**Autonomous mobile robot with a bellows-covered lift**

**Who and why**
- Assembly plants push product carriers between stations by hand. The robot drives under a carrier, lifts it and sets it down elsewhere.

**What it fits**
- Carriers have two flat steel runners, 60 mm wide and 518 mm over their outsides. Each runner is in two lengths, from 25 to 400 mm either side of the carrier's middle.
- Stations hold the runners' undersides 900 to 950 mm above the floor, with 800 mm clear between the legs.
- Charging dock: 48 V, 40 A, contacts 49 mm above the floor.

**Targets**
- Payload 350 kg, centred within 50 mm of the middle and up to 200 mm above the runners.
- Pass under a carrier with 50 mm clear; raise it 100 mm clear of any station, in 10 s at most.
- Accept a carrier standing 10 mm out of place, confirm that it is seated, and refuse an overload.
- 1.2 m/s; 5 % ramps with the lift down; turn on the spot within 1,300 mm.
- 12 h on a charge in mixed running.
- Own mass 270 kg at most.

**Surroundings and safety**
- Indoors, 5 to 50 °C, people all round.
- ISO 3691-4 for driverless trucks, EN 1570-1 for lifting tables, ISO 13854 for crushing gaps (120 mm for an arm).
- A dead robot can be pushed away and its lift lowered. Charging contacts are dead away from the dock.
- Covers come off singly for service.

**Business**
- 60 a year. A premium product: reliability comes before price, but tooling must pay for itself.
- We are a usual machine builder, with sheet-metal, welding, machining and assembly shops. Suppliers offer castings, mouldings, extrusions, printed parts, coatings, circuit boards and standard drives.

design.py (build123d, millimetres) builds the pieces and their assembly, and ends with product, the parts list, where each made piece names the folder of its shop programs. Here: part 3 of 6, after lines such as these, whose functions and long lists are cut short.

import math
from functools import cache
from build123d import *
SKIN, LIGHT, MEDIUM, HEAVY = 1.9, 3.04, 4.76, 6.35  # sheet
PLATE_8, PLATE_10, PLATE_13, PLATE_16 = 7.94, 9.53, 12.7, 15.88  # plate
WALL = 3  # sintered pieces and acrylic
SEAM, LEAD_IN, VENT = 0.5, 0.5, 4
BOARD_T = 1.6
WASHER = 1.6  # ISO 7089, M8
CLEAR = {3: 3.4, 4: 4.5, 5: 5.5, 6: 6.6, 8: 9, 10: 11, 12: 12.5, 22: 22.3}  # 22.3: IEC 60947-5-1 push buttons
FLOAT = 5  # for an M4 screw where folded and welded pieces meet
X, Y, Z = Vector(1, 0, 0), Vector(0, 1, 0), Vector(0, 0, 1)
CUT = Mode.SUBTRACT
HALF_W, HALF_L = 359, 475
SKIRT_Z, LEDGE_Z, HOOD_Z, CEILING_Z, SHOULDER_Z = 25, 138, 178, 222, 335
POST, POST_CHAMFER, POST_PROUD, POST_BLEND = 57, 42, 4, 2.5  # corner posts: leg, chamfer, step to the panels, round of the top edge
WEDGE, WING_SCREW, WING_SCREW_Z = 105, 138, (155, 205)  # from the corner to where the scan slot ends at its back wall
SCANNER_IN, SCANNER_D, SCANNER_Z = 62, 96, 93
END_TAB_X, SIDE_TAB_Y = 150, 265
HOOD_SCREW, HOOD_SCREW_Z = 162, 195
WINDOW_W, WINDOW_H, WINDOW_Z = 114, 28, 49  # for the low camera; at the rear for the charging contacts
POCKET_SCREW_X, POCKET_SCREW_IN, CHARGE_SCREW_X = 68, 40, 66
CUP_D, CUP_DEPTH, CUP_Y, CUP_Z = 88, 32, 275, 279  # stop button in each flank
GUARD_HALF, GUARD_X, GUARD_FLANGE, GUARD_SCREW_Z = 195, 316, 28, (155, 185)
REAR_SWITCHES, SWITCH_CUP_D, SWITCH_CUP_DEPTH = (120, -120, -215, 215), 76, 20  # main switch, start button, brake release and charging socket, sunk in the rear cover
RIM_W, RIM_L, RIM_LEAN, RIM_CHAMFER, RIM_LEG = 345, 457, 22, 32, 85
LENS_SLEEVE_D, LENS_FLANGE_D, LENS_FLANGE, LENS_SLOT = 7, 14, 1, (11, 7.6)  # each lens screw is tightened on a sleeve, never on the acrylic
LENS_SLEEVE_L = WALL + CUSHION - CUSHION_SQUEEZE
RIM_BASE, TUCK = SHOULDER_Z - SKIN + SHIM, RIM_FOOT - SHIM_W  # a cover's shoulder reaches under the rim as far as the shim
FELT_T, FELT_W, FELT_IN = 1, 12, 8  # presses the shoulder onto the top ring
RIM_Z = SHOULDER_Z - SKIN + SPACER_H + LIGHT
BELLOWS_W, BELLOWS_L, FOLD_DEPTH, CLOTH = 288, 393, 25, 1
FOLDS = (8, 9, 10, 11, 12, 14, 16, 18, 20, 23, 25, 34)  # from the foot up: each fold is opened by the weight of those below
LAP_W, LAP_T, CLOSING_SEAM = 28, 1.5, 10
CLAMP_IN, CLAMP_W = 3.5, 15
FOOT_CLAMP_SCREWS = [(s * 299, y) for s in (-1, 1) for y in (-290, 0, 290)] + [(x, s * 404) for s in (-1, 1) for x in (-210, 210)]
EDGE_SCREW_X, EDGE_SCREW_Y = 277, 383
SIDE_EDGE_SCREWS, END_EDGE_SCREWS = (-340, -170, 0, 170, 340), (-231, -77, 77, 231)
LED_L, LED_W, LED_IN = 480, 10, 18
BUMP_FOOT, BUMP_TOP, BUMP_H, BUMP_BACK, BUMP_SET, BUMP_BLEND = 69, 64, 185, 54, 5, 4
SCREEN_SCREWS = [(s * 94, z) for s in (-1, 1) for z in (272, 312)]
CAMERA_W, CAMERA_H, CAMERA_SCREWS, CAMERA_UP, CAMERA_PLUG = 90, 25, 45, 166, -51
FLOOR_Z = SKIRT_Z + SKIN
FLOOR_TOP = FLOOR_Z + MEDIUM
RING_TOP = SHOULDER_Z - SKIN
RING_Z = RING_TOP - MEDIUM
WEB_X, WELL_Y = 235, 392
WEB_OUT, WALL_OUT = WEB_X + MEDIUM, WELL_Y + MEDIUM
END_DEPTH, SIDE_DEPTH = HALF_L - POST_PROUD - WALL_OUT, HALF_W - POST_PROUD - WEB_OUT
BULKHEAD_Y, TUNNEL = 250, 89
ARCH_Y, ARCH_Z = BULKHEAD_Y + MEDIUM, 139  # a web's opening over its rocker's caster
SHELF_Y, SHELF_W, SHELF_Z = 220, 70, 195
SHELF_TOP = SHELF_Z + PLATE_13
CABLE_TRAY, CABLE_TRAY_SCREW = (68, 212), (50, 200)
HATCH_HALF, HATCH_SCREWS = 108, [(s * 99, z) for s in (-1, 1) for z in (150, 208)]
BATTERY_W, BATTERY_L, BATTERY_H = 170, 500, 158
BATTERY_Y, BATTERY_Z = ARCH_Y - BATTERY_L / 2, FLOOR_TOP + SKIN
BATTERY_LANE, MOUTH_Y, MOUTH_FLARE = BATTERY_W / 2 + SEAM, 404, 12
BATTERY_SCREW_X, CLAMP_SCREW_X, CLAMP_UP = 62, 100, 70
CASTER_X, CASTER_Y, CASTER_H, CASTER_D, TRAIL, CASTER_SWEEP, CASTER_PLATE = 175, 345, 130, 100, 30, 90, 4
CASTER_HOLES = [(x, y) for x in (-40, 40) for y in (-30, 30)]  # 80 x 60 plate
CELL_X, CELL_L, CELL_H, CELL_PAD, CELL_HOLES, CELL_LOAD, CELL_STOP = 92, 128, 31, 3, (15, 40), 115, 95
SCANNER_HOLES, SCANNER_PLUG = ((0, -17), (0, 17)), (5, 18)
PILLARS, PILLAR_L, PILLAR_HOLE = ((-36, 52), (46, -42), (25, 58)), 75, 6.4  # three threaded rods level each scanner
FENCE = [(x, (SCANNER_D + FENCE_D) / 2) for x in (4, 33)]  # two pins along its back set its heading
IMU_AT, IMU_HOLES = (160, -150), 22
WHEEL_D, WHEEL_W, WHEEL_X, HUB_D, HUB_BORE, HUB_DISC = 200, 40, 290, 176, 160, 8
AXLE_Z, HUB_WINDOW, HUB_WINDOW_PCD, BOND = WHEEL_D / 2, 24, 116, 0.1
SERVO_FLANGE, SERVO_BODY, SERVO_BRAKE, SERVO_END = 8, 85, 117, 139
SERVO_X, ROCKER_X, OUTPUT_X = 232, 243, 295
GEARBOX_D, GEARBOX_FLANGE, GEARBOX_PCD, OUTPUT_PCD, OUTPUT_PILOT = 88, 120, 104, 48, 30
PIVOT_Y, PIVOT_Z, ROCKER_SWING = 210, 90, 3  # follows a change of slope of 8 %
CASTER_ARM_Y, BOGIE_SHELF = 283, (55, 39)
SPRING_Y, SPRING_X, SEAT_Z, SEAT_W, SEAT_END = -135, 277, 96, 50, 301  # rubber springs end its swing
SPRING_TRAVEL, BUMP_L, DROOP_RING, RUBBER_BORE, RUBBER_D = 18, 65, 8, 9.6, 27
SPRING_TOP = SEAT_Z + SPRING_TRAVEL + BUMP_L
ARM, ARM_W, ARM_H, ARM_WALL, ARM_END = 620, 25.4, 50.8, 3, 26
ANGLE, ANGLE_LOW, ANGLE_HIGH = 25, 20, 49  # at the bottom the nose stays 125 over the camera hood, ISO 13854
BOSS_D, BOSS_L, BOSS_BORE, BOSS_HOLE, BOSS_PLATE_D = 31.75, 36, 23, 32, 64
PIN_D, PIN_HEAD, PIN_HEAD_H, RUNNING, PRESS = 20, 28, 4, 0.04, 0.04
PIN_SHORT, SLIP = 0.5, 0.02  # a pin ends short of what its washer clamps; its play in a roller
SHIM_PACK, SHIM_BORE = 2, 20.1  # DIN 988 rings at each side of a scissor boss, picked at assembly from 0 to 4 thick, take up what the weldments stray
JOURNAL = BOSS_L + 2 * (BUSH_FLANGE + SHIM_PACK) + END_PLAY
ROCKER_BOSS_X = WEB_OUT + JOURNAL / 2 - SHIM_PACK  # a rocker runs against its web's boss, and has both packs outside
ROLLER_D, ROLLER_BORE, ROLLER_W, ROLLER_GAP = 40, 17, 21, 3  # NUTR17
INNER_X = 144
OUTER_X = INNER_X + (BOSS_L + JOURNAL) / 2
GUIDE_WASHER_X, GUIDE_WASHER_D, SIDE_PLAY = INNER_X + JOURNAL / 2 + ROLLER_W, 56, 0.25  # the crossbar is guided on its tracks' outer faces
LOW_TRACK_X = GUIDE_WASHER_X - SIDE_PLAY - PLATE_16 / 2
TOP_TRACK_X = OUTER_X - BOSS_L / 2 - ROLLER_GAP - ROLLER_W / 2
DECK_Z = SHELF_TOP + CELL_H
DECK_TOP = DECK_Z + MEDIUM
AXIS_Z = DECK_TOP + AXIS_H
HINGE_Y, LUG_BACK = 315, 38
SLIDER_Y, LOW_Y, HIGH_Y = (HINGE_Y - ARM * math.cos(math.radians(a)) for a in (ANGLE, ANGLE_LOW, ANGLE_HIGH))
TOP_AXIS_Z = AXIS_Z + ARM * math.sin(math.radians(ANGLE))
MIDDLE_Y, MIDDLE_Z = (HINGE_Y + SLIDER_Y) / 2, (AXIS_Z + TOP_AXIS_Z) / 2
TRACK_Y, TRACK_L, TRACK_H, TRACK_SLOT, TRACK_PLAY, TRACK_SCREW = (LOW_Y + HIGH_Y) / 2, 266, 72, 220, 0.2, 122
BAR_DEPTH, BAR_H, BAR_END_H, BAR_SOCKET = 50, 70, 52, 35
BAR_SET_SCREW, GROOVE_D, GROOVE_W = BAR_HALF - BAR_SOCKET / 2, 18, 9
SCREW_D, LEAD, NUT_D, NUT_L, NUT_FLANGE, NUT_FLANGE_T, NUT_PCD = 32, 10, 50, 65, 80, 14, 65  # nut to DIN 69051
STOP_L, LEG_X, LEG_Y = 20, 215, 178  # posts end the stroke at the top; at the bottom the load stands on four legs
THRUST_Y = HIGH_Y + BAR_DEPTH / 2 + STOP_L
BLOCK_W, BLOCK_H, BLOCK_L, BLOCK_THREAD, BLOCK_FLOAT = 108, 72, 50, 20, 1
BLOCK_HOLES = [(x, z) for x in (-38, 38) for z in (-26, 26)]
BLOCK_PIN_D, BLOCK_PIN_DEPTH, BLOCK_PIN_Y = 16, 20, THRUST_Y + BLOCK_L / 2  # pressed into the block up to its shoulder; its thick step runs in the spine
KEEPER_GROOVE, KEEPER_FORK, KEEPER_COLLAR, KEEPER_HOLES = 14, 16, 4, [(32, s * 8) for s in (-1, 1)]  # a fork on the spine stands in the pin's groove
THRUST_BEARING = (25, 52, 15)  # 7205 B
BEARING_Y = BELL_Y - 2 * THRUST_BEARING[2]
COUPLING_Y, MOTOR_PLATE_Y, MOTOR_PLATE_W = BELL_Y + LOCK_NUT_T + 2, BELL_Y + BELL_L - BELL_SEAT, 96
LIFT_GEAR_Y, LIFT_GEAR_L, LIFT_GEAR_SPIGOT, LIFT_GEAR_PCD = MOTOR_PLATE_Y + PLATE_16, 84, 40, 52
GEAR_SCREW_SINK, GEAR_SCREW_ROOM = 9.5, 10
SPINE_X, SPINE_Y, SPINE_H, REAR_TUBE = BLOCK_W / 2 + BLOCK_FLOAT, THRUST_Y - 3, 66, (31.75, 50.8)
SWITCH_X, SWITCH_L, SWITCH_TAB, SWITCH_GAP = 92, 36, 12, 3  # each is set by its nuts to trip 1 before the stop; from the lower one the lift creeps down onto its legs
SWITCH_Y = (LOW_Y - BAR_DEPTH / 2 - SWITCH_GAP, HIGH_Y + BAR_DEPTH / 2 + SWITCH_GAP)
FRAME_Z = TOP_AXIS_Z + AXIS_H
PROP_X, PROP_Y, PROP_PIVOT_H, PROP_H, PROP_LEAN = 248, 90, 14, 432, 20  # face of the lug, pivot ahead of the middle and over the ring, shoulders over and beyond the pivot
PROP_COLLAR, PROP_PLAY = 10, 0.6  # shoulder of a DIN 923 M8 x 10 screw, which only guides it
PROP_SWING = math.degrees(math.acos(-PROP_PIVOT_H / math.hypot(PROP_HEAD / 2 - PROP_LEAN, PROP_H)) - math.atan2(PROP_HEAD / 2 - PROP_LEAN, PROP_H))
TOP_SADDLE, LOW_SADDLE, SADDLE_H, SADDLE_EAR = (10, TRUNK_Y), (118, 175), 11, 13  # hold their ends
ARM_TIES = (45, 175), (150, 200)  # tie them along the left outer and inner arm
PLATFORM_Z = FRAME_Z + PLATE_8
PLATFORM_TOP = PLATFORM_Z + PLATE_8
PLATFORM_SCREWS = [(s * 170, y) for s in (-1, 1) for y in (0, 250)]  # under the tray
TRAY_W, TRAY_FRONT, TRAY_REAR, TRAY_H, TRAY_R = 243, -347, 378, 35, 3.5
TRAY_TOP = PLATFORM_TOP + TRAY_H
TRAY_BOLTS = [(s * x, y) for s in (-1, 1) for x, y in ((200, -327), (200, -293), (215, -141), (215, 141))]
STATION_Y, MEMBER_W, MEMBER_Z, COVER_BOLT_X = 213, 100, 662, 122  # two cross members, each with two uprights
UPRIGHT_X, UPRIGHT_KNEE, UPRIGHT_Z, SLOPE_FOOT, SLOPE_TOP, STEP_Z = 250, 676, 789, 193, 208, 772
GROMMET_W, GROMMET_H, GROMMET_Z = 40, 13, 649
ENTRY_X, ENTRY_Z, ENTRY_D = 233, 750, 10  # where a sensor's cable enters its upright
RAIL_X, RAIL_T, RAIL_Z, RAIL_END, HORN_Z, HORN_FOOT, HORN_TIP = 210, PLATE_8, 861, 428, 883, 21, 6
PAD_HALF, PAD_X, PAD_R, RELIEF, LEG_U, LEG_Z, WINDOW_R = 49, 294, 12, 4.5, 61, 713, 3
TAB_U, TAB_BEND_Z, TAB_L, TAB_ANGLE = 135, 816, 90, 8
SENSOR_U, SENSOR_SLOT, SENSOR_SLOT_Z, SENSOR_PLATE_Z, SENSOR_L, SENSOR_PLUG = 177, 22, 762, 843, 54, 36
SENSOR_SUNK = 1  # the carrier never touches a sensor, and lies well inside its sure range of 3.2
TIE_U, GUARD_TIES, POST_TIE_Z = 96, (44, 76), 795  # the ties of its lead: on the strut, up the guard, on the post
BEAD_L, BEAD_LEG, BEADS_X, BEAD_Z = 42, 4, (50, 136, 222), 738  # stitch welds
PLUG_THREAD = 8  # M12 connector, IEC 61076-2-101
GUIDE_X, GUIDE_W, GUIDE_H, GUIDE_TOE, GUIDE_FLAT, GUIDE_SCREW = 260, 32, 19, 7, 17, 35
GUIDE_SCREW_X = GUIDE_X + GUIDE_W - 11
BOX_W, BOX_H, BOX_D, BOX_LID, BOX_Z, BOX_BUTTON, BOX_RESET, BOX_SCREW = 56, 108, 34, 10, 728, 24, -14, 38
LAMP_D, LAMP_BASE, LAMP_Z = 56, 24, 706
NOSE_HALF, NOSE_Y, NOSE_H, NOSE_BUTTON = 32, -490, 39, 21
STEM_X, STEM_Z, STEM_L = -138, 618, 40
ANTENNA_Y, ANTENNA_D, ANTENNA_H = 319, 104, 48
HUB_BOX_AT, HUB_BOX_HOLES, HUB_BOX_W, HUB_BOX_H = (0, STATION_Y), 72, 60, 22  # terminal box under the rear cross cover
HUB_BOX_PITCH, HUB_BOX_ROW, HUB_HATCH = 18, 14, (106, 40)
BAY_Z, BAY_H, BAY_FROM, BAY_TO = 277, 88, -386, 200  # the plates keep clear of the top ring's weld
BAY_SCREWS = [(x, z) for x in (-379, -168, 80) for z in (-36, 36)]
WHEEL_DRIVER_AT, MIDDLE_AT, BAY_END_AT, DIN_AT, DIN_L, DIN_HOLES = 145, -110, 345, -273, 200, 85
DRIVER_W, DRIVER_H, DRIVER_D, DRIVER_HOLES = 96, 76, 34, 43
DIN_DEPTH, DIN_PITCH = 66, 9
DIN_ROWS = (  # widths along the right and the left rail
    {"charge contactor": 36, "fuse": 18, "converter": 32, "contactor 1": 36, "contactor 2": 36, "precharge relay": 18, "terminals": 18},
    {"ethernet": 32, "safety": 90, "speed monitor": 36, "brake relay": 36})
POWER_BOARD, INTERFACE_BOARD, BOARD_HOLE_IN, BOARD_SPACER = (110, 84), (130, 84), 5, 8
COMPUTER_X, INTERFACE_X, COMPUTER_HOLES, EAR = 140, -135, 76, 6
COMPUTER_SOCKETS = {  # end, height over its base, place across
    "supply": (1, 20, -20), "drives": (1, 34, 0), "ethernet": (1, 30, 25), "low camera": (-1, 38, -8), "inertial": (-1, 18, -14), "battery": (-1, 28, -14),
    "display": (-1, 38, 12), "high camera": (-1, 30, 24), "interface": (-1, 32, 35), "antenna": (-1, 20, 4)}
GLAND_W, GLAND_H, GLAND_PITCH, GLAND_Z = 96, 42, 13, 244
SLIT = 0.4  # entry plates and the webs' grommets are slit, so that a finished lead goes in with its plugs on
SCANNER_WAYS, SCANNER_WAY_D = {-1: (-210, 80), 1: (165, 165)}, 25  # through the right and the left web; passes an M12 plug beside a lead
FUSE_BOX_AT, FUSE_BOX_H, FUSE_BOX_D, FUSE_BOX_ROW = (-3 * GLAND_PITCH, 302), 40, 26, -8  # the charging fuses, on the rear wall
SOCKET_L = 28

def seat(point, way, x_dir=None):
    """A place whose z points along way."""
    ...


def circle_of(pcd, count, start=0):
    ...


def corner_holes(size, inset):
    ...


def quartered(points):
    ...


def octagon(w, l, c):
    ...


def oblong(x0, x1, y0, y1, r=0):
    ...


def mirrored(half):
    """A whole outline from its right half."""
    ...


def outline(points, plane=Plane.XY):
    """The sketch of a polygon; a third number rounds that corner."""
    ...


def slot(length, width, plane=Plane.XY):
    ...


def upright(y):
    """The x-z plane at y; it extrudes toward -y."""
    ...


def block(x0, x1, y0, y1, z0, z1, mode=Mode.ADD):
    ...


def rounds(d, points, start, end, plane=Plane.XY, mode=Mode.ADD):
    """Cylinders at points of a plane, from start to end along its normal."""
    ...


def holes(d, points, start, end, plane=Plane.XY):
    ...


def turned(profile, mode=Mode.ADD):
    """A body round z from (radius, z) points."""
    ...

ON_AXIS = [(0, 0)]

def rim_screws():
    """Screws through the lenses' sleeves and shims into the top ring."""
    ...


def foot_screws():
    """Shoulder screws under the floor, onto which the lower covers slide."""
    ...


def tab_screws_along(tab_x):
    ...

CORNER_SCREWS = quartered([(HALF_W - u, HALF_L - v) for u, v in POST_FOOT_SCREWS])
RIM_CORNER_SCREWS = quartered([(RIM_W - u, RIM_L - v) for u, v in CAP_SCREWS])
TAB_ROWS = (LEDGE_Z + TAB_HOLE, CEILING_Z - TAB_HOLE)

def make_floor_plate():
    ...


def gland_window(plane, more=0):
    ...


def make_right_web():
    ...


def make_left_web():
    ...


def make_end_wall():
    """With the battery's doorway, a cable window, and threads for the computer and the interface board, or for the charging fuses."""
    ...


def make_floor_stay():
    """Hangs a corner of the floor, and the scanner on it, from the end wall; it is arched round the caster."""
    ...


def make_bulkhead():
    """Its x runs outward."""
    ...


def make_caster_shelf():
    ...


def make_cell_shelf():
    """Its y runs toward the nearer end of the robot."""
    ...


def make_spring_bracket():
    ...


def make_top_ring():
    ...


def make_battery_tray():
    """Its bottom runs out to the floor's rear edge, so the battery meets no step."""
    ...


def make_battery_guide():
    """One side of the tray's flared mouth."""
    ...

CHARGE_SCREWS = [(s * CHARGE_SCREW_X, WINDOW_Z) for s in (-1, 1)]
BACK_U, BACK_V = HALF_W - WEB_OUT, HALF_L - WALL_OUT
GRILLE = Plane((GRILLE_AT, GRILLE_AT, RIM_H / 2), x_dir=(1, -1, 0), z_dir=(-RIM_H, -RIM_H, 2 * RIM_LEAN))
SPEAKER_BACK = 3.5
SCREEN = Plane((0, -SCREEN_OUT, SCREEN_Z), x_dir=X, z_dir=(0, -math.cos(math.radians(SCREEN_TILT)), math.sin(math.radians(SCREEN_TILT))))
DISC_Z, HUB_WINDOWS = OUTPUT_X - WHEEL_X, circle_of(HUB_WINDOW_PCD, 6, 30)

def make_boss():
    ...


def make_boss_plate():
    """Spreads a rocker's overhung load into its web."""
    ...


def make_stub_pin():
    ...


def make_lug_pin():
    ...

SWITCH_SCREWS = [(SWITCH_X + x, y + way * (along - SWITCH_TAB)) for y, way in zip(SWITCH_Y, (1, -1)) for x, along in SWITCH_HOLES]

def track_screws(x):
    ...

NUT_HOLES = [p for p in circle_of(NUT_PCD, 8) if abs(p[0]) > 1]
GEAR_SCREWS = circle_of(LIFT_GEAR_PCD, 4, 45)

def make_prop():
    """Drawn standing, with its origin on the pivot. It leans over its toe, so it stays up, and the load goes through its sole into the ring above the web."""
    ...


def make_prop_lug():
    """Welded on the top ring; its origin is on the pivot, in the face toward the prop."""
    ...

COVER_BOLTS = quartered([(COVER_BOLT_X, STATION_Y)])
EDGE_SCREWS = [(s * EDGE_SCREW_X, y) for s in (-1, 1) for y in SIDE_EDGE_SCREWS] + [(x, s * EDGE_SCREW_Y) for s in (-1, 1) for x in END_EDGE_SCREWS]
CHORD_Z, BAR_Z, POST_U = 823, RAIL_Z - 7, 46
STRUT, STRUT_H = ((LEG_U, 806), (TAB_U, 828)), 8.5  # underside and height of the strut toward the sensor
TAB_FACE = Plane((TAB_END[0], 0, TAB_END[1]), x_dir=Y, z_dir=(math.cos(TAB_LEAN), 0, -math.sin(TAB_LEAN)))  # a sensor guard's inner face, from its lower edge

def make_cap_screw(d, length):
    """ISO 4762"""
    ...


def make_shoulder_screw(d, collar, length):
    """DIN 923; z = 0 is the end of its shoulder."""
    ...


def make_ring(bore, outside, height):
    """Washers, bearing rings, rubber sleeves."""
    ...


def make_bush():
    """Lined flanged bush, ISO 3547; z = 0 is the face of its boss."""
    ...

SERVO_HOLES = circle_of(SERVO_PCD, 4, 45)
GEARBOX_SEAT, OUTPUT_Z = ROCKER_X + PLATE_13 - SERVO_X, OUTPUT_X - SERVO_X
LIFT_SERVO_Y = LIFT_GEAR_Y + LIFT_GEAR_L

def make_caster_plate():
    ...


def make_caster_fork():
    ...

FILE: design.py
def make_caster_wheel():
    r = CASTER_D / 2
    half = [(8, 7.1), (20, 7.1), (20, 8.5), (r, 8.5, 3), (r, 33, 3), (r - 10, 33), (r - 12, 29), (14, 29), (12, 33), (0, 33)]
    with BuildPart() as part:
        turned([*half, *[(p[0], -p[1], *p[2:]) for p in reversed(half)]])
    return part.part


# ================================================================ bought sensors, controls and electrics
def make_bellows():
    """Pleated cloth with a flange outward at its foot and inward at its head; z = 0 is the top plate."""
    height, foot, wall = PLATFORM_Z - RIM_Z, 6, 3
    rings, z = [(0, 0), (0, foot)], foot
    for pitch in FOLDS:
        rings += [(FOLD_DEPTH, z + pitch / 2), (0, z + pitch)]
        z += pitch
    rings.append((0, height))
    ring = lambda inset, z, more: outline(octagon(BELLOWS_W - inset - more, BELLOWS_L - inset - more, 1 + inset / 3), Plane.XY.offset(z))

    def lapped(inset, z):
        """The sides' cloth is folded round each corner, and lies on that of the ends; a seam down the middle of the front closes it."""
        w, l, c, edge = BELLOWS_W - inset, BELLOWS_L - inset, 1 + inset / 3, BELLOWS_W - LAP_W - inset / 2
        quarter = [(edge, LAP_T - l), (edge, -l), (w - c, -l), (w, c - l)]
        seam = [(CLOSING_SEAM / 2, -l), (CLOSING_SEAM / 2, LAP_T - l)]
        return outline(mirrored(seam + quarter + [(x, -y) for x, y in reversed(quarter)]), Plane.XY.offset(z))

    w, l = BELLOWS_W + CLAMP_IN + CLAMP_W, BELLOWS_L + CLAMP_IN + CLAMP_W
    with BuildPart() as part:
        loft([lapped(inset, z) for inset, z in rings], ruled=True)
        extrude(outline(oblong(-w, w, -l, l, 12)), CLOTH)
        loft([ring(inset, z, wall) for inset, z in [*rings[:-1], (0, height - CLOTH)]], ruled=True, mode=CUT)
        extrude(ring(20, height, 0), -CLOTH, mode=CUT)
        holes(FLOAT, FOOT_CLAMP_SCREWS, 0, CLOTH)
        holes(CLEAR[5], EDGE_SCREWS, height - CLOTH, height)
    return part.part


BATTERY_THREADS = [(s * BATTERY_SCREW_X, CLAMP_UP) for s in (-1, 1)]

def make_battery():
    with BuildPart() as part:
        extrude(outline(oblong(-BATTERY_W / 2, BATTERY_W / 2, 0, BATTERY_H, 4), upright(0)), BATTERY_L / 2, both=True)
        holes(5, BATTERY_THREADS, 0, 12, upright(BATTERY_L / 2))
        block(-70, -10, BATTERY_L / 2, BATTERY_L / 2 + 14, 122, 150)  # power socket
        block(10, 70, BATTERY_L / 2, BATTERY_L / 2 + 14, 122, 150)  # charge and CAN sockets
        block(-45, 45, BATTERY_L / 2, BATTERY_L / 2 + 28, 84, 96)  # handle
        block(-35, 35, BATTERY_L / 2, BATTERY_L / 2 + 20, 84, 96, CUT)
    return part.part


def make_load_cell():
    """Shear beam; its origin is the cable end of its foot."""
    with BuildPart() as part:
        section = [(0, 0), (56, 0), (56, CELL_PAD), (CELL_L, CELL_PAD), (CELL_L, CELL_H), (102, CELL_H), (102, CELL_H - CELL_PAD), (0, CELL_H - CELL_PAD)]
        extrude(outline(section, upright(0)), 16, both=True)
        rounds(10, [(0, 15)], -10, 0, Plane.YZ)
        for s in (-1, 1):
            holes(18, [(76, CELL_H / 2)], s * 10, s * 16, upright(0))
        holes(CLEAR[10], [(x, 0) for x in CELL_HOLES], 0, CELL_H)
        holes(10, [(CELL_LOAD, 0)], 0, CELL_H)
    return part.part


SCANNER_BODY = 48


def make_scanner():
    r = SCANNER_D / 2
    with BuildPart() as part:
        extrude(outline([(-r, -r, r - 0.1), (r, -r, r - 0.1), (r, r, 6), (-r, r, r - 0.1)]), SCANNER_BODY)
        rounds(16, [SCANNER_PLUG], -r - 10, 0, upright(0))  # system plug
        with Locations(Rot(0, 0, 45)):
            block(3 - r, 12 - r, -12, 12, SCANNER_BODY - 0.6, SCANNER_BODY, CUT)  # status display
        holes(5, SCANNER_HOLES, 0, 10)
    return part.part


def make_scanner_optics():
    with BuildPart() as part:
        turned([(0, 0), (33, 0), (39, 29), (39, 33, 2), (0, 33)])
    return part.part


def make_camera():
    """z = 0 is its back."""
    with BuildPart() as part:
        extrude(slot(CAMERA_W, CAMERA_H), CAMERA_H)
        extrude(slot(CAMERA_W - 4, CAMERA_H - 4, Plane.XY.offset(CAMERA_H)), -2, mode=CUT)
        holes(3, [(s * CAMERA_SCREWS / 2, 0) for s in (-1, 1)], 0, 6)
    return part.part


def make_camera_face():
    with BuildPart() as part:
        extrude(slot(CAMERA_W - 4, CAMERA_H - 4, Plane.XY.offset(CAMERA_H)), -2)
        for x, d in ((-34, 10), (-14, 12), (17, 10), (33, 7)):
            holes(d, [(x, 0)], CAMERA_H, CAMERA_H - 1)
    return part.part


def make_box(w, h, d, r=3):
    with BuildPart() as part:
        extrude(outline(oblong(-w / 2, w / 2, -h / 2, h / 2, r)), d)
    return part.part


def make_eared_box(w, h, d, hole_x, sockets=(), fins=0):
    """A housing on a 4 mm base with a screw hole in each ear; sockets are (x, y, width, height) on its face."""
    body = hole_x - EAR
    with BuildPart() as part:
        extrude(outline(oblong(-w / 2, w / 2, -h / 2, h / 2, 3)), 4)
        extrude(outline(oblong(-body, body, -h / 2, h / 2, 2)), d)
        holes(CLEAR[4], [(s * hole_x, 0) for s in (-1, 1)], 0, 4)
        for k in range(fins):
            x = (k - (fins - 1) / 2) * 8
            block(x - 2, x + 2, -h / 2, h / 2, d - 8, d, CUT)
        for x, y, across, up in sockets:
            block(x - across / 2, x + across / 2, y - up / 2, y + up / 2, d - 8, d + 6)
    return part.part


def make_computer():
    with BuildPart() as part:
        add(make_eared_box(164, 92, 44, COMPUTER_HOLES, fins=15))
        for end, out, across in COMPUTER_SOCKETS.values():
            block(end * COMPUTER_HOLES, end * (COMPUTER_HOLES - EAR - 1), across - 5, across + 5, out - 3, out + 3, CUT)
    return part.part


def make_terminal_box():
    """With two rows of M8 sockets on top, where a hand reaches them."""
    with BuildPart() as part:
        add(make_eared_box(156, HUB_BOX_W, HUB_BOX_H, HUB_BOX_HOLES))
        holes(8.5, [(k * HUB_BOX_PITCH, s * HUB_BOX_ROW) for k in range(-3, 4) for s in (-1, 1)], HUB_BOX_H - 1, HUB_BOX_H)
    return part.part


def make_driver():
    return make_eared_box(DRIVER_W, DRIVER_H, DRIVER_D, DRIVER_HOLES, [(x, y, 20, 10) for x in (-24, 0, 24) for y in (-24, 0, 24)])


def make_bay_unit(fins):
    """The brake chopper, or the brakes' release battery."""
    return make_eared_box(DRIVER_W, DRIVER_H, DRIVER_D, DRIVER_HOLES, [(0, 26, 20, 10)], fins)


def make_fuse_box():
    """Three holes in its face take the battery's charging leads and the contacts' return; the two fused ways leave at its end."""
    with BuildPart() as part:
        add(make_eared_box(DRIVER_W, FUSE_BOX_H, FUSE_BOX_D, DRIVER_HOLES))
        holes(8, [(k * GLAND_PITCH, FUSE_BOX_ROW) for k in range(3)], FUSE_BOX_D, FUSE_BOX_D - 1)
    return part.part


def make_saddle():
    """Clamps a cable that runs along y; its ear points to -x."""
    with BuildPart() as part:
        ear, top = -SADDLE_EAR - 5, SADDLE_H + 7
        extrude(outline([(ear, 0), (7, 0), (7, top, 6), (-7, top, 6), (-7, 4), (ear, 4)], upright(0)), 5, both=True)
        holes(8.2, [(0, SADDLE_H)], -5, 5, upright(0))
        holes(CLEAR[4], [(-SADDLE_EAR, 0)], 0, 4)
    return part.part


def make_tie(bundle, lock):
    """A band round the outline of what it holds, with its lock at that point."""
    with BuildPart() as part:
        with BuildSketch():
            add(outline(bundle))
            offset(amount=1)
        extrude(amount=1.8, both=True)
        with Locations(lock):
            Box(5, 5, 5.6)
        extrude(outline(bundle), 3, both=True, mode=CUT)
    return part.part


def make_cable_tie(width=STRUT_H):
    """Round a bar of the rail and the lead on its outer face; x = 0 is the rail's inner face."""
    h, far = width / 2, RAIL_T + 4.2
    return make_tie([(0, -h), (RAIL_T, -h), (far, -1.6), (far, 1.6), (RAIL_T, h), (0, h)], (2.5, -h - 3))


def make_post_tie():
    return make_cable_tie(LEG_U - POST_U)


def make_guard_tie():
    """Round one leg of a sensor guard and the lead along its edge; x = 0 is that edge."""
    leg, t = SENSOR_U - SENSOR_SLOT / 2 - TAB_U, RAIL_T / 2
    return make_tie([(0, -t), (leg, -t), (leg, t), (0, t), (-4.2, 1.6), (-4.2, -1.6)], (-7, 0))


def make_arm_tie():
    """Round a scissor arm and the two cables on its back."""
    w, h = ARM_W / 2, ARM_H / 2
    return make_tie(mirrored([(w, -h), (w, h), (6, h + 8.2)]), (0, -h - 3))


def make_din_rail():
    """EN 60715, 35 x 7.5"""
    with BuildPart() as part:
        extrude(outline(mirrored([(13.5, 0), (13.5, 6.5), (17.5, 6.5), (17.5, 7.5), (12.5, 7.5), (12.5, 1)]), Plane.YZ), DIN_L / 2, both=True)
        holes(CLEAR[4], [(s * DIN_HOLES, 0) for s in (-1, 1)], 0, 1)
    return part.part


def make_din_module(width):
    """Clips on the rail; z = 0 is the rail's back."""
    half = [(17.5, 7.5), (17.5, 3), (42, 3), (42, DIN_DEPTH - 14), (23, DIN_DEPTH - 14), (23, DIN_DEPTH)]
    with BuildPart() as part:
        extrude(outline(mirrored(half), Plane.YZ), width / 2, both=True)
        count = width // DIN_PITCH
        holes(5, [((k - (count - 1) / 2) * DIN_PITCH, s * 33) for k in range(count) for s in (-1, 1)], DIN_DEPTH - 14, DIN_DEPTH - 15)  # terminals
    return part.part


CONTACT_W, PILOT_W, CONTACT_H, CONTACT_X = 38, 10, 18, 33
CONTACT_SEATS = [seat((x, 4, WINDOW_Z), -Y, X) for x in (-CONTACT_X, CONTACT_X, 0)]


def make_charge_contact(width):
    """A copper plate; its foot is moulded into the block."""
    with BuildPart() as part:
        block(-width / 2, width / 2, -CONTACT_H / 2, CONTACT_H / 2, 0, 4)
        block(-width / 2 - 2, width / 2 + 2, -CONTACT_H / 2 - 2, CONTACT_H / 2 + 2, 0, 2)
    return part.part


def make_charge_block():
    """In the rear cover's frame."""
    half, z = WINDOW_W / 2 - 1, WINDOW_H / 2 - 1
    with BuildPart() as part:
        block(-half, half, 0, 34, WINDOW_Z - z, WINDOW_Z + z)
        block(-CHARGE_SCREW_X - 7, CHARGE_SCREW_X + 7, SKIN, SKIN + 12, WINDOW_Z - z, WINDOW_Z + z)
        holes(4, CHARGE_SCREWS, 0, -10, upright(SKIN))
        for place, width in zip(CONTACT_SEATS, (CONTACT_W, CONTACT_W, PILOT_W)):
            with Locations(place):
                add(make_charge_contact(width), mode=CUT)
    return part.part


# Panel parts: z = 0 is the panel's outer face.
NECK = 14


def make_stop_collar(d, neck):
    with BuildPart() as part:
        turned([(0, 0), (d / 2, 0), (d / 2, 4), (d / 2 - 6, 10), (0, 10)])
        if neck:
            rounds(22, ON_AXIS, 0, -neck)
    return part.part


def make_mushroom(d):
    r = d / 2
    with BuildPart() as part:
        turned([(0, 10), (r / 2, 10), (r / 2, 15), (r, 17), (r, 0.75 * r + 17, 3), (0, 0.75 * r + 18)])
    return part.part


def make_bezel():
    with BuildPart() as part:
        turned([(0, -NECK), (11, -NECK), (11, 0), (14.5, 0), (14.5, 6), (13, 10), (0, 10)])
    return part.part


def make_button_cap():
    with BuildPart() as part:
        turned([(0, 10), (11, 10), (11, 18, 2), (0, 19)])
    return part.part


def make_switch_knob(d=44, grip=(8, 40, 16)):
    """Its key stands in the panel's keyway."""
    with BuildPart() as part:
        turned([(0, -NECK), (11, -NECK), (11, 0), (d / 2, 0), (d / 2, 4), (0, 4)])
        block(-1.4, 1.4, 0, 12.6, 0.5 - WALL, 0)
        add(make_box(*grip, r=1.2))
    return part.part


def make_release_key():
    return make_switch_knob(30, (2.5, 22, 19))


def make_charge_socket():
    """For a hand-held charger; its three contacts lie deep in their holes, and its lead leaves sideways."""
    with BuildPart() as part:
        turned([(0, -SOCKET_L), (11, -SOCKET_L), (11, 0), (15, 0), (15, 4), (9, 4), (9, -8), (0, -8)])
        block(-1.4, 1.4, 10, 12.6, 0.5 - WALL, 0)
        holes(3, circle_of(9, 3, 90), -8, -16)
    return part.part


def make_contact_block(size, depth):
    """Screws onto a button's neck; z = 0 is the panel's inner face."""
    with BuildPart() as part:
        rounds(29, ON_AXIS, 0, -NECK)
        extrude(outline(octagon(size / 2, size / 2, size / 4), Plane.XY.offset(-NECK)), NECK - depth)
        holes(22, ON_AXIS, 0, 1 - NECK)
    return part.part


def make_stop_stem():
    with BuildPart() as part:
        turned([(0, -12), (6, -12), (6, 0), (9, 0), (9, STEM_L), (0, STEM_L)])
    return part.part


def make_stop_box():
    with BuildPart() as part:
        extrude(outline(oblong(-BOX_W / 2, BOX_W / 2, -BOX_H / 2, BOX_H / 2, 4)), BOX_D)
        holes(4, [(0, -BOX_SCREW), (0, BOX_SCREW - 8)], 0, 10)
    return part.part


def make_reset_button():
    """Flush in its ring, under a stop box's mushroom."""
    with BuildPart() as part:
        turned([(0, 0), (14, 0), (13, 1.5), (10.5, 1.5), (10.5, 1), (0, 1)])
    return part.part


def make_lamp_base():
    r = LAMP_D / 2
    ribs = [p for z in range(3, LAMP_BASE - 2, 4) for p in ((r, z), (r - 1, z + 1), (r, z + 2))]
    with BuildPart() as part:
        turned([(0, -NECK), (11, -NECK), (11, 0), (r, 0), *ribs, (r, LAMP_BASE), (0, LAMP_BASE)])
    return part.part


def make_dome(d, height, r, stud=0):
    with BuildPart() as part:
        turned([(0, 0), (d / 2, 0), (d / 2, height, r), (0, height)])
        if stud:
            rounds(12, ON_AXIS, 0, -stud)
    return part.part


def make_sensor(length, face):
    """M12 x 1 barrel; z = 0 is level with its face."""
    with BuildPart() as part:
        turned([(0, -length), (5.5, -length), (6, 0.5 - length), (6, -face), (0, -face)])
    return part.part


def make_plug_nut():
    with BuildPart() as part:
        turned([(0, -2), (7.5, -2), (7.5, PLUG_THREAD), (6, PLUG_THREAD), (6, 0), (0, 0)])
    return part.part


def make_sensor_plug():
    with BuildPart() as part:
        turned([(0, -2), (7.5, -2), (7.5, -20), (4.5, -SENSOR_PLUG), (0, -SENSOR_PLUG)])
    return part.part


BARB = 0.7


def make_grommet():
    """A blind oval plug; z = 0 is the plate's face."""
    with BuildPart() as part:
        extrude(slot(GROMMET_W + 7, GROMMET_H + 7), 2.5)
        extrude(slot(GROMMET_W, GROMMET_H), -MEDIUM)
        extrude(slot(GROMMET_W + 2 * BARB, GROMMET_H + 2 * BARB, Plane.XY.offset(-MEDIUM)), -1.5, taper=35)
        extrude(slot(GROMMET_W - 3, GROMMET_H - 3, Plane.XY.offset(2.5)), -2, mode=CUT)
    return part.part


def make_cable_bush(plate, d=ENTRY_D, bore=4.2, slit=0):
    """Lines a cable's hole; z = 0 is the plate's face."""
    r, bore, end = d / 2, bore / 2, -plate - 2
    with BuildPart() as part:
        turned([(bore, end), (r - LEAD_IN, end), (r + BARB, -plate), (r, -plate), (r, 0), (r + 1.5, 0), (r + 1.5, 1.5, 1), (bore, 1.5)])
        if slit:
            block(0, d, -slit / 2, slit / 2, end, 1.5, CUT)
    return part.part


def make_gland_plate():
    """The plugs go through the open window, each lead is pressed along a slit into its hole, and the window holds the slits shut. The skins that grip the leads are left out."""
    with BuildPart() as part:
        extrude(gland_window(Plane.XY, 3), 2)
        extrude(gland_window(Plane.XY), -MEDIUM)
        extrude(gland_window(Plane.XY.offset(-MEDIUM), BARB), -1.5, taper=35)
        holes(8.2, [(i * GLAND_PITCH, j * GLAND_PITCH) for i in range(-3, 4) for j in (-1, 0, 1)], 2, -MEDIUM - 2)
        for x in (i * GLAND_PITCH for i in range(-3, 4)):
            block(x - SLIT / 2, x + SLIT / 2, 0, GLAND_H, 2, -MEDIUM - 2, CUT)
            block(x - SLIT / 2, x + SLIT / 2, -GLAND_PITCH, -GLAND_H, 2, -MEDIUM - 2, CUT)
    return part.part


def make_felt(half):
    """In its lens's frame; the shoulder squeezes it by a quarter."""
    with BuildPart() as part:
        block(RIM_LEG + 2 - half, half - RIM_LEG - 2, FELT_IN, FELT_IN + FELT_W, -FELT_T, 0)
    return part.part


# ================================================================ places
SIDES = (-1, 1)  # the robot's right, then its left
HALF_TURN = Rot(0, 0, 180)


def twice(*places):
    """The base and the fixture repeat after half a turn."""
    return [*places, *[HALF_TURN * p for p in places]]


def on_face(frame, points, z=0, way=Z):
    return [frame * seat((x, y, z), way) for x, y in points]


def on_wall(frame, points, y, way=-Y):
    return [frame * seat((x, y, z), way) for x, z in points]


HOME = Location()
FRONT, FLANK = Pos(0, POST_PROUD - HALF_L), Pos(POST_PROUD - HALF_W, 0) * Rot(0, 0, -90)
REAR = HALF_TURN * FRONT
SCANNER_CORNER, BLIND_CORNER = Pos(-HALF_W, -HALF_L), Pos(HALF_W, -HALF_L)
SCANNER = SCANNER_CORNER * Pos(SCANNER_IN, SCANNER_IN)
FRONT_WALL = seat((0, -WALL_OUT, BAY_Z), -Y, X)
BAY = seat((-WEB_OUT, 0, BAY_Z), -X, -Y)
RIGHT_BAY, LEFT_BAY = twice(BAY * Pos(0, 0, HEAVY))

# chassis
webs = [Pos(s * (WEB_X + MEDIUM / 2), 0) for s in SIDES]
end_walls = twice(Pos(0, -WELL_Y))
floor_stays = [end * Pos(s * (WEB_X - MEDIUM / 2), 0) for end in (HALF_TURN, HOME) for s in SIDES]
bulkheads = [Pos(x, y, FLOOR_TOP) * Rot(0, 0, 180 * (x < 0)) for x, y in quartered([((WEB_X + TUNNEL) / 2, BULKHEAD_Y + MEDIUM / 2)])]
casters = [Pos(x, y) for x, y in quartered([(CASTER_X, CASTER_Y)])]
caster_shelves = [p * Pos(0, 0, CASTER_H + PLATE_8 / 2) * Rot(180, 180 * (p.position.X < 0), 0) for p in casters[::2]]
caster_screws = [q for p in casters for q in on_face(p, CASTER_HOLES, CASTER_H - CASTER_PLATE, -Z)]
caster_wheels = [p * seat((0, TRAIL, CASTER_D / 2), X) for p in casters]
cell_shelves = twice(Pos(0, -SHELF_Y, SHELF_Z) * HALF_TURN)
cable_tray_screws = on_face(HOME, quartered([CABLE_TRAY_SCREW]), SHELF_TOP + SKIN)
cells = [Pos(x, y, SHELF_TOP) * Rot(0, 0, 180 * (x < 0)) for x, y in quartered([(CELL_X, SHELF_Y)])]
cell_screws = [q for p in cells for q in on_face(p, [(x, 0) for x in CELL_HOLES], CELL_H - CELL_PAD)]
overload_stops = [p * seat((CELL_STOP, 0, CELL_PAD - 0.5 - 25), -Z) for p in cells]
overload_nuts = [p * seat((CELL_STOP, 0, -PLATE_13), -Z) for p in cells]
battery_guides = [Pos(s * BATTERY_LANE, MOUTH_Y + SEAM, FLOOR_TOP + PLATE_13 / 2) * Rot(0, 180 * (s < 0), 0) for s in SIDES]
CLAMP = seat((0, ARCH_Y, BATTERY_Z + CLAMP_UP), Y, X)
clamp_screws = on_face(CLAMP, [(s * x, 0) for x in (CLAMP_SCREW_X, BATTERY_SCREW_X) for s in SIDES], LIGHT)
hatches = twice(Pos(0, -WALL_OUT))
scanners = twice(SCANNER * Pos(0, 0, SCANNER_Z))
scanner_screws = [q for p in scanners for q in on_face(p, SCANNER_HOLES, -MEDIUM, -Z)]
fence_pins = [q for p in scanners for q in on_face(p, FENCE, -MEDIUM)]
pillars = twice(*on_face(SCANNER, PILLARS, FLOOR_Z + 0.3 + PILLAR_L))
pillar_nuts = [q for z in (FLOOR_TOP, SCANNER_Z - MEDIUM - 5.2, SCANNER_Z) for q in twice(*on_face(SCANNER, PILLARS, z))]
glands = twice(BAY, seat((0, -WALL_OUT, GLAND_Z), -Y, X))
web_bushes = [seat((s * WEB_OUT, *SCANNER_WAYS[s]), s * X) for s in SIDES]

# wheel drives
servos = [seat((s * SERVO_X, 0, AXLE_Z), s * X, s * Y) for s in SIDES] + [seat((0, LIFT_SERVO_Y, AXIS_Z), -Y, X)]
servo_screws = [q for p in servos for q in on_face(p, SERVO_HOLES, -SERVO_FLANGE, -Z)]
gearbox_screws = [q for p in servos[:2] for q in on_face(p, circle_of(GEARBOX_PCD, 6), GEARBOX_SEAT + 8)]
wheels = [p * Pos(0, 0, WHEEL_X - SERVO_X) for p in servos[:2]]
wheel_screws = [q for p in wheels for q in on_face(p, circle_of(OUTPUT_PCD, 6), DISC_Z + HUB_DISC)]
rockers = [Pos(s * (ROCKER_X + PLATE_13 / 2), 0, AXLE_Z) for s in SIDES]
caster_arms = [Pos(s * CASTER_X, CASTER_ARM_Y + PLATE_16 / 2) * Rot(0, 0, 180 * (s < 0)) for s in SIDES]
bogie_shelves = [p * Pos(0, 0, CASTER_H) for p in casters[1::2]]


def on_spring(z, way=Z):
    return [seat((s * SPRING_X, SPRING_Y, z), way, s * X) for s in SIDES]


DROOP_Z = SEAT_Z - HEAVY - SPRING_TRAVEL - DROOP_RING


# pivots
def across(x, y, z, outward=1):
    """A place on a pivot's axis at each side, with z outward or inward."""
    return [seat((s * x, y, z), s * outward * X) for s in SIDES]


ROCKER_PIVOT = (PIVOT_Y, PIVOT_Z)
LOW_HINGE, TOP_HINGE, MIDDLE = (HINGE_Y, AXIS_Z), (HINGE_Y, TOP_AXIS_Z), (MIDDLE_Y, MIDDLE_Z)
LOW_SLIDER, TOP_SLIDER = (SLIDER_Y, AXIS_Z), (SLIDER_Y, TOP_AXIS_Z)
web_bosses, rocker_bosses = across(WEB_OUT - BOSS_L / 2, *ROCKER_PIVOT), across(ROCKER_BOSS_X, *ROCKER_PIVOT)
boss_plates = across(WEB_X, *ROCKER_PIVOT, -1)
inner_bosses = [p for at in (LOW_SLIDER, TOP_HINGE, MIDDLE) for p in across(INNER_X, *at)]
outer_bosses = [p for at in (MIDDLE, LOW_HINGE, TOP_SLIDER) for p in across(OUTER_X, *at)]
bosses = web_bosses + rocker_bosses + inner_bosses + outer_bosses
bushes = [p * seat((0, 0, k * BOSS_L / 2), k * Z) for p in rocker_bosses + inner_bosses[:4] + outer_bosses[:4] for k in (-1, 1)]
rocker_shims = [p for k in (2, 1) for p in across(WEB_OUT + JOURNAL - k * SHIM_PACK, *ROCKER_PIVOT)]
scissor_shims = [p for x, at in ((INNER_X, LOW_SLIDER), (INNER_X, TOP_HINGE), (OUTER_X, MIDDLE), (OUTER_X, LOW_HINGE))
                 for side in (-JOURNAL / 2, JOURNAL / 2 - SHIM_PACK) for p in across(x + side, *at)]
stub_pins = across(WEB_OUT + JOURNAL, *ROCKER_PIVOT) + across(OUTER_X + JOURNAL / 2, *MIDDLE)
lug_pins = across(OUTER_X + JOURNAL / 2 + PLATE_13, *LOW_HINGE) + across(INNER_X - JOURNAL / 2 - PLATE_13, *TOP_HINGE, -1)
trunnions = across(GUIDE_WASHER_X, *LOW_SLIDER)
roller_pins = across(TOP_TRACK_X - ROLLER_W / 2, *TOP_SLIDER, -1)
end_washers = stub_pins + lug_pins + roller_pins
pin_screws = [p * Pos(0, 0, LIGHT) for p in end_washers + trunnions]
SHORT = Pos(0, 0, -PIN_SHORT)
rollers = [p * Pos(0, 0, -ROLLER_W) for p in trunnions + roller_pins]
CHEEKS = (-(JOURNAL + PLATE_13) / 2, (JOURNAL + PLATE_13) / 2)
lugs = [Pos(s * OUTER_X + k, *LOW_HINGE) for s in SIDES for k in CHEEKS] + [Pos(s * INNER_X + k, *TOP_HINGE) * Rot(0, 180, 0) for s in SIDES for k in CHEEKS]

# lift
INNER_FRAME, OUTER_FRAME = Pos(0, *MIDDLE) * Rot(ANGLE, 0, 0), Pos(0, *MIDDLE) * Rot(-ANGLE, 0, 0)
arms = [frame * Pos(s * x, 0) for frame, x in ((INNER_FRAME, INNER_X), (OUTER_FRAME, OUTER_X)) for s in SIDES]
LEFT_ARMS = OUTER_FRAME * Pos(OUTER_X, 0), INNER_FRAME * Pos(INNER_X, 0)
arm_ties = [arm * seat((0, u, 0), -Y, X) for arm, places in zip(LEFT_ARMS, ARM_TIES) for u in places]
tracks = [seat((s * LOW_TRACK_X, TRACK_Y, AXIS_Z), X, Y) for s in SIDES] + [seat((s * TOP_TRACK_X, TRACK_Y, TOP_AXIS_Z), -X, Y) for s in SIDES]
deck_under_screws = on_face(HOME, track_screws(LOW_TRACK_X), DECK_Z, -Z)
top_track_screws = on_face(HOME, track_screws(TOP_TRACK_X), PLATFORM_Z)
deck_cell_screws = on_face(HOME, quartered([(CELL_X + CELL_LOAD, SHELF_Y)]), DECK_TOP)


def on_screw(y, way=Y):
    """A place on the ball screw's axis, with its own y up."""
    return seat((0, y, AXIS_Z), way, Z.cross(way))


NUT = on_screw(SLIDER_Y - BAR_DEPTH / 2, -Y)
nut_screws = on_face(NUT, NUT_HOLES, NUT_FLANGE_T)
trunnion_screws = on_face(NUT, [(s * BAR_SET_SCREW, 0) for s in SIDES], (GROOVE_D - BAR_DEPTH) / 2 + 12)
block_pins = across(BLOCK_W / 2 - BLOCK_PIN_DEPTH + PIN_SHORT, BLOCK_PIN_Y, AXIS_Z, -1)
pin_keepers = [Pos(s * (SPINE_X + HEAVY + LIGHT / 2), BLOCK_PIN_Y, AXIS_Z) for s in SIDES]
keeper_screws = [p for y, z in KEEPER_HOLES for p in across(SPINE_X + HEAVY + LIGHT, BLOCK_PIN_Y + y, AXIS_Z + z)]
tie_sleeves, tie_washers, tie_screws = (on_face(on_screw(y), BLOCK_HOLES) for y in (THRUST_Y + BLOCK_L, LIFT_GEAR_Y, LIFT_GEAR_Y + WASHER))
prop_lugs = twice(Pos(-PROP_X, -PROP_Y, RING_TOP + PROP_PIVOT_H))
props = [p * Pos(PROP_COLLAR / 2, 0) * Rot(-PROP_SWING, 0, 0) for p in prop_lugs]
prop_screws = [p * seat((0, 0, 0), X) for p in prop_lugs]
thrust_bearings = [on_screw(BEARING_Y + k * THRUST_BEARING[2]) for k in (0, 1)]
stop_posts = on_face(on_screw(THRUST_Y, -Y), BLOCK_HOLES[::3])
rest_legs = [Pos(x, y, FRAME_Z) for x, y in quartered([(LEG_X, LEG_Y)])]
lift_gear_screws = on_face(on_screw(MOTOR_PLATE_Y, -Y), GEAR_SCREWS, -GEAR_SCREW_SINK)
QUARTER = Rot(0, 0, 90)
limit_switches = [Pos(SWITCH_X, 0) * on_screw(y, way) for y, way in zip(SWITCH_Y, (Y, -Y))]
switch_brackets = [p * Pos(0, 0, -SWITCH_TAB) for p in limit_switches]
switch_screws = on_face(HOME, SWITCH_SCREWS, DECK_TOP + LIGHT)
switch_nuts = [p * seat((0, 0, z), way, X) for z, way in ((0, Z), (-LIGHT, -Z)) for p in switch_brackets]
saddles = [Pos(*LOW_SADDLE, DECK_TOP), Pos(*TOP_SADDLE, PLATFORM_TOP) * QUARTER]
saddle_screws = [p * Pos(-SADDLE_EAR, 0, 4) for p in saddles]

# electronics
bay_plates = twice(BAY)
bay_screws = twice(*on_face(BAY, BAY_SCREWS, HEAVY))
drivers = [RIGHT_BAY * Pos(WHEEL_DRIVER_AT, 0), LEFT_BAY * Pos(WHEEL_DRIVER_AT, 0), LEFT_BAY * Pos(MIDDLE_AT, 0)]
din_rails = [bay * Pos(DIN_AT, 0) for bay in (RIGHT_BAY, LEFT_BAY)]
din_screws = [q for p in din_rails for q in on_face(p, [(s * DIN_HOLES, 0) for s in SIDES], 1)]
modules = {name: rail * Pos(sum(list(row.values())[:k]) + (width - sum(row.values())) / 2, 0) for rail, row in zip(din_rails, DIN_ROWS) for k, (name, width) in enumerate(row.items())}
CHOPPER, RELEASE_BATTERY = twice(BAY * Pos(BAY_END_AT, 0))
FUSE_BOX = HALF_TURN * FRONT_WALL * Pos(FUSE_BOX_AT[0], FUSE_BOX_AT[1] - BAY_Z)
COMPUTER, IMU = FRONT_WALL * Pos(COMPUTER_X, 0), Pos(*IMU_AT, FLOOR_TOP)
POWER, INTERFACE = RIGHT_BAY * Pos(MIDDLE_AT, 0), FRONT_WALL * Pos(INTERFACE_X, 0)
unit_screws = [q for p, x in [(p, DRIVER_HOLES) for p in (*drivers, CHOPPER, RELEASE_BATTERY)] + [(COMPUTER, COMPUTER_HOLES), (IMU, IMU_HOLES), (FUSE_BOX, DRIVER_HOLES)]
               for q in on_face(p, [(-x, 0), (x, 0)], 4)]
board_spacers = on_face(POWER, corner_holes(POWER_BOARD, BOARD_HOLE_IN)) + on_face(INTERFACE, corner_holes(INTERFACE_BOARD, BOARD_HOLE_IN))
board_screws = [p * Pos(0, 0, BOARD_SPACER + BOARD_T) for p in board_spacers]

# covers
hatch_screws = twice(*on_wall(FRONT, HATCH_SCREWS, END_DEPTH - SKIN))
guard_screws = twice(*on_wall(FLANK, [(s * (GUARD_HALF + GUARD_FLANGE - 11), z) for s in SIDES for z in GUARD_SCREW_Z], SIDE_DEPTH - SKIN))
hood_screws = twice(SCANNER_CORNER * seat((HOOD_SCREW, BACK_V - WALL, HOOD_SCREW_Z), -Y), SCANNER_CORNER * seat((BACK_U - WALL, HOOD_SCREW, HOOD_SCREW_Z), -X))
END_WING, SIDE_WING = FRONT * Pos(HALF_W, 0), FLANK * Pos(-HALF_L, 0)
wing_screws = twice(*on_wall(END_WING, [(-WING_SCREW, z) for z in WING_SCREW_Z], END_DEPTH - SKIN), *on_wall(SIDE_WING, [(WING_SCREW, z) for z in WING_SCREW_Z], SIDE_DEPTH - SKIN))
tab_screws = twice(*on_wall(FRONT, [(x, z) for x in tab_screws_along(END_TAB_X) for z in TAB_ROWS], END_DEPTH - SKIN),
                   *on_wall(FLANK, [(x, z) for x in tab_screws_along(SIDE_TAB_Y) for z in TAB_ROWS], SIDE_DEPTH - SKIN))
corner_screws, shoulder_screws = on_face(HOME, CORNER_SCREWS, SKIRT_Z, -Z), on_face(HOME, foot_screws(), FLOOR_Z, -Z)
first_screws = guard_screws + wing_screws + hood_screws + corner_screws
POCKET_HOLES = [(s * POCKET_SCREW_X, POCKET_SCREW_IN) for s in SIDES]
pocket_screws, charge_screws = on_face(FRONT, POCKET_HOLES, FLOOR_Z, -Z), on_wall(REAR, CHARGE_SCREWS, 0)
inserts = on_face(FRONT, POCKET_HOLES, FLOOR_TOP, -Z) + on_wall(FRONT, SCREEN_SCREWS, 0, Y)
screen_screws = on_wall(FRONT, SCREEN_SCREWS, SKIN, Y)
DISPLAY = FRONT * SCREEN.location
cameras = [FRONT * seat((0, 8 + CAMERA_H, WINDOW_Z), -Y, X), DISPLAY * Pos(0, CAMERA_UP, -BUMP_SET - CAMERA_H)]
camera_screws = [q for p in cameras for q in on_face(p, [(s * CAMERA_SCREWS / 2, 0) for s in SIDES], -WALL, -Z)]
contacts = [REAR * p for p in CONTACT_SEATS]
cups = twice(FLANK * seat((CUP_Y, 0, CUP_Z), -Y, X))
flank_stops = [p * Pos(0, 0, -CUP_DEPTH) for p in cups]
switch_cups = [REAR * seat((x, 0, CUP_Z), -Y, X) for x in REAR_SWITCHES]
MAIN_SWITCH, START_BUTTON, RELEASE_KEY, CHARGE_SOCKET = (p * Pos(0, 0, -SWITCH_CUP_DEPTH) for p in switch_cups)

# rim and bellows
END_LENS, SIDE_LENS = Pos(0, -RIM_L, RIM_BASE), Pos(-RIM_W, 0, RIM_BASE) * Rot(0, 0, -90)
led_strips = twice(*[p * Pos(0, LED_IN, WALL) for p in (END_LENS, SIDE_LENS)])
rim_corners = twice(Pos(-RIM_W, -RIM_L, RIM_BASE), Pos(RIM_W, -RIM_L, RIM_BASE) * QUARTER)
speakers = [p * GRILLE.location * seat((0, 0, -SPEAKER_BACK), -Z) for p in rim_corners[:2]]
lens_sleeves, cushions, lens_screws = (on_face(HOME, rim_screws(), RIM_BASE + z) for z in (0, WALL, LENS_SLEEVE_L + LENS_FLANGE))
rim_corner_screws = on_face(HOME, RIM_CORNER_SCREWS, RIM_BASE + WALL)
rim_spacers = on_face(HOME, FOOT_CLAMP_SCREWS, RING_TOP)
foot_clamp_screws = on_face(HOME, FOOT_CLAMP_SCREWS, RIM_Z + CLOTH + SKIN)
BAR_AT = PLATFORM_Z - CLOTH - HEAVY
side_bars, end_bars = twice(Pos(-EDGE_SCREW_X, 0, BAR_AT) * QUARTER), twice(Pos(0, -EDGE_SCREW_Y, BAR_AT))
EARTH_POINT = (EDGE_SCREW_X, SIDE_EDGE_SCREWS[0])  # this one is the earth point, and has a washer and a taller head
edge_screws = on_face(HOME, [p for p in EDGE_SCREWS if p != EARTH_POINT], PLATFORM_TOP)
platform_screws = on_face(HOME, PLATFORM_SCREWS, PLATFORM_TOP)

# fixture
HUB_BOX = Pos(*HUB_BOX_AT, PLATFORM_TOP)
hub_box_screws = on_face(HUB_BOX, [(s * HUB_BOX_HOLES, 0) for s in SIDES], 4)
tray_sleeves, cover_sleeves = on_face(HOME, TRAY_BOLTS + COVER_BOLTS, PLATFORM_TOP), on_face(HOME, COVER_BOLTS, TRAY_TOP)
washers = on_face(HOME, TRAY_BOLTS, TRAY_TOP) + on_face(HOME, COVER_BOLTS, MEMBER_Z)
tray_bolts, cover_bolts = on_face(HOME, TRAY_BOLTS, TRAY_TOP + WASHER), on_face(HOME, COVER_BOLTS, MEMBER_Z + WASHER)
STATION = Pos(0, -STATION_Y)
PLATE_Y = (MEMBER_W - MEDIUM) / 2
outer_plates, inner_plates = twice(STATION * Pos(0, -PLATE_Y)), twice(STATION * Pos(0, PLATE_Y) * HALF_TURN)
box_caps, lamp_caps = twice(STATION), twice(STATION * HALF_TURN)
rails = twice(Pos(RAIL_X, 0))
SENSOR_X = RAIL_X + RAIL_T / 2
sensor_plates = twice(*[Pos(SENSOR_X, s * STATION_Y + SENSOR_U, SENSOR_PLATE_Z) for s in SIDES])
sensors = [p * Pos(0, 0, RAIL_Z - SENSOR_SUNK - SENSOR_PLATE_Z) for p in sensor_plates]
sensor_plugs = [p * Pos(0, 0, -SENSOR_L) for p in sensors]
STRUT_WAY = (Vector(0, *STRUT[1]) - Vector(0, *STRUT[0])).normalized()


def on_strut(u):
    """The height of the middle of a rail's strut."""
    return STRUT[0][1] + ((u - LEG_U) * STRUT_WAY.Z + STRUT_H / 2) / STRUT_WAY.Y


cable_ties = twice(*[seat((RAIL_X, s * STATION_Y + TIE_U, on_strut(TIE_U)), -STRUT_WAY, X) for s in SIDES])
post_ties = twice(*[seat((RAIL_X, s * STATION_Y + (LEG_U + POST_U) / 2, POST_TIE_Z), -Z, X) for s in SIDES])
guard_ties = twice(*[Pos(RAIL_X, 0) * TAB_FACE.location * seat((s * STATION_Y + TAB_U, up, RAIL_T / 2), Y, X) for s in SIDES for up in GUARD_TIES])
stitches = twice(*[seat((s * x, -STATION_Y - MEMBER_W / 2, TRAY_TOP), X, Z) for s in SIDES for x in BEADS_X],
                 *[seat((RAIL_X, y + s * MEMBER_W / 2, BEAD_Z), -s * Z, -X) for y in (-STATION_Y, STATION_Y) for s in SIDES])
guides = twice(*[Pos(GUIDE_X, s * STATION_Y, RAIL_Z) for s in SIDES])
guide_screws = [q for p in guides for q in on_face(p, [(GUIDE_SCREW_X - GUIDE_X, s * GUIDE_SCREW) for s in SIDES], -RAIL_T, -Z)]
stop_boxes = twice(seat((UPRIGHT_X, -STATION_Y, BOX_Z), X, Y))
box_screws = [q for p in stop_boxes for q in on_face(p, [(0, -BOX_SCREW), (0, BOX_SCREW - 8)], -LIGHT, -Z)]
lamps = twice(seat((-UPRIGHT_X, -STATION_Y, LAMP_Z), -X))
STEM, ANTENNA = seat((STEM_X, TRAY_FRONT, STEM_Z), -Y, X), Pos(0, ANTENNA_Y, TRAY_TOP)
small_stops = [p * Pos(0, BOX_BUTTON, BOX_D + BOX_LID) for p in stop_boxes] + [STEM * Pos(0, 0, STEM_L)]
thin_nuts = [p * seat((0, 0, z), way, Y) for z, way in ((0, -Z), (LIGHT, Z)) for p in sensor_plates] + [p * seat((0, 0, -LIGHT), -Z, X) for p in (STEM, ANTENNA)]
YELLOW_BUTTON = seat((0, NOSE_Y, TRAY_TOP - NOSE_BUTTON), -Y, X)
contact_blocks = [p * Pos(0, 0, -WALL) for p in (*flank_stops, START_BUTTON, RELEASE_KEY)] + [YELLOW_BUTTON * Pos(0, 0, -SKIN)]
grommets = twice(seat((0, -STATION_Y - MEMBER_W / 2, GROMMET_Z), -Y, X))
cable_bushes = [p * seat((-ENTRY_X, -MEDIUM / 2, ENTRY_Z), -Y) for p in outer_plates + inner_plates]
TRAY_BUSH = seat((0, TRAY_FRONT + LIGHT, STEM_Z), Y)


def all_at(places, piece):
    return [place * piece for place in places]


if __name__ == "__main__":
    assembly = Compound(children=[
        Pos(0, 0, FLOOR_Z) * make_floor_plate(),  # Floor plate-1
        webs[0] * make_right_web(),  # Right web-1
        webs[1] * make_left_web(),  # Left web-1
        *all_at(end_walls, make_end_wall()),  # End wall
        *all_at(floor_stays, make_floor_stay()),  # Floor stay
        *all_at(bulkheads, make_bulkhead()),  # Bulkhead
        *all_at(caster_shelves, make_caster_shelf()),  # Caster shelf
        *all_at(cell_shelves, make_cell_shelf()),  # Cell shelf
        *all_at(on_spring(SPRING_TOP), make_spring_bracket()),  # Spring bracket
        Pos(0, 0, RING_Z) * make_top_ring(),  # Top ring-1
        *all_at(prop_lugs, make_prop_lug()),  # Prop lug
        *all_at(props, make_prop()),  # Service prop
        *all_at(prop_screws, make_shoulder_screw(8, PROP_COLLAR, PROP_COLLAR)),  # Prop screw
        Pos(0, 0, FLOOR_TOP) * make_battery_tray(),  # Battery tray-1
        *all_at(battery_guides, make_battery_guide()),  # Battery guide
        *all_at(casters, make_caster_plate()),  # Caster plate
        *all_at(casters, make_caster_fork()),  # Caster fork
        *all_at(caster_wheels, make_caster_wheel()),  # Caster wheel
        *all_at(caster_screws, make_cap_screw(8, 12)),  # Caster screw
        *all_at(bosses, make_boss()),  # Boss
        *all_at(boss_plates, make_boss_plate()),  # Boss plate
        *all_at(bushes, make_bush()),  # Bush
        *all_at(rocker_shims + scissor_shims, make_ring(SHIM_BORE, PIN_HEAD, SHIM_PACK)),  # Shim pack
        *all_at(stub_pins, make_stub_pin()),  # Stub pin
        *all_at([p * SHORT for p in lug_pins], make_lug_pin()),  # Lug pin
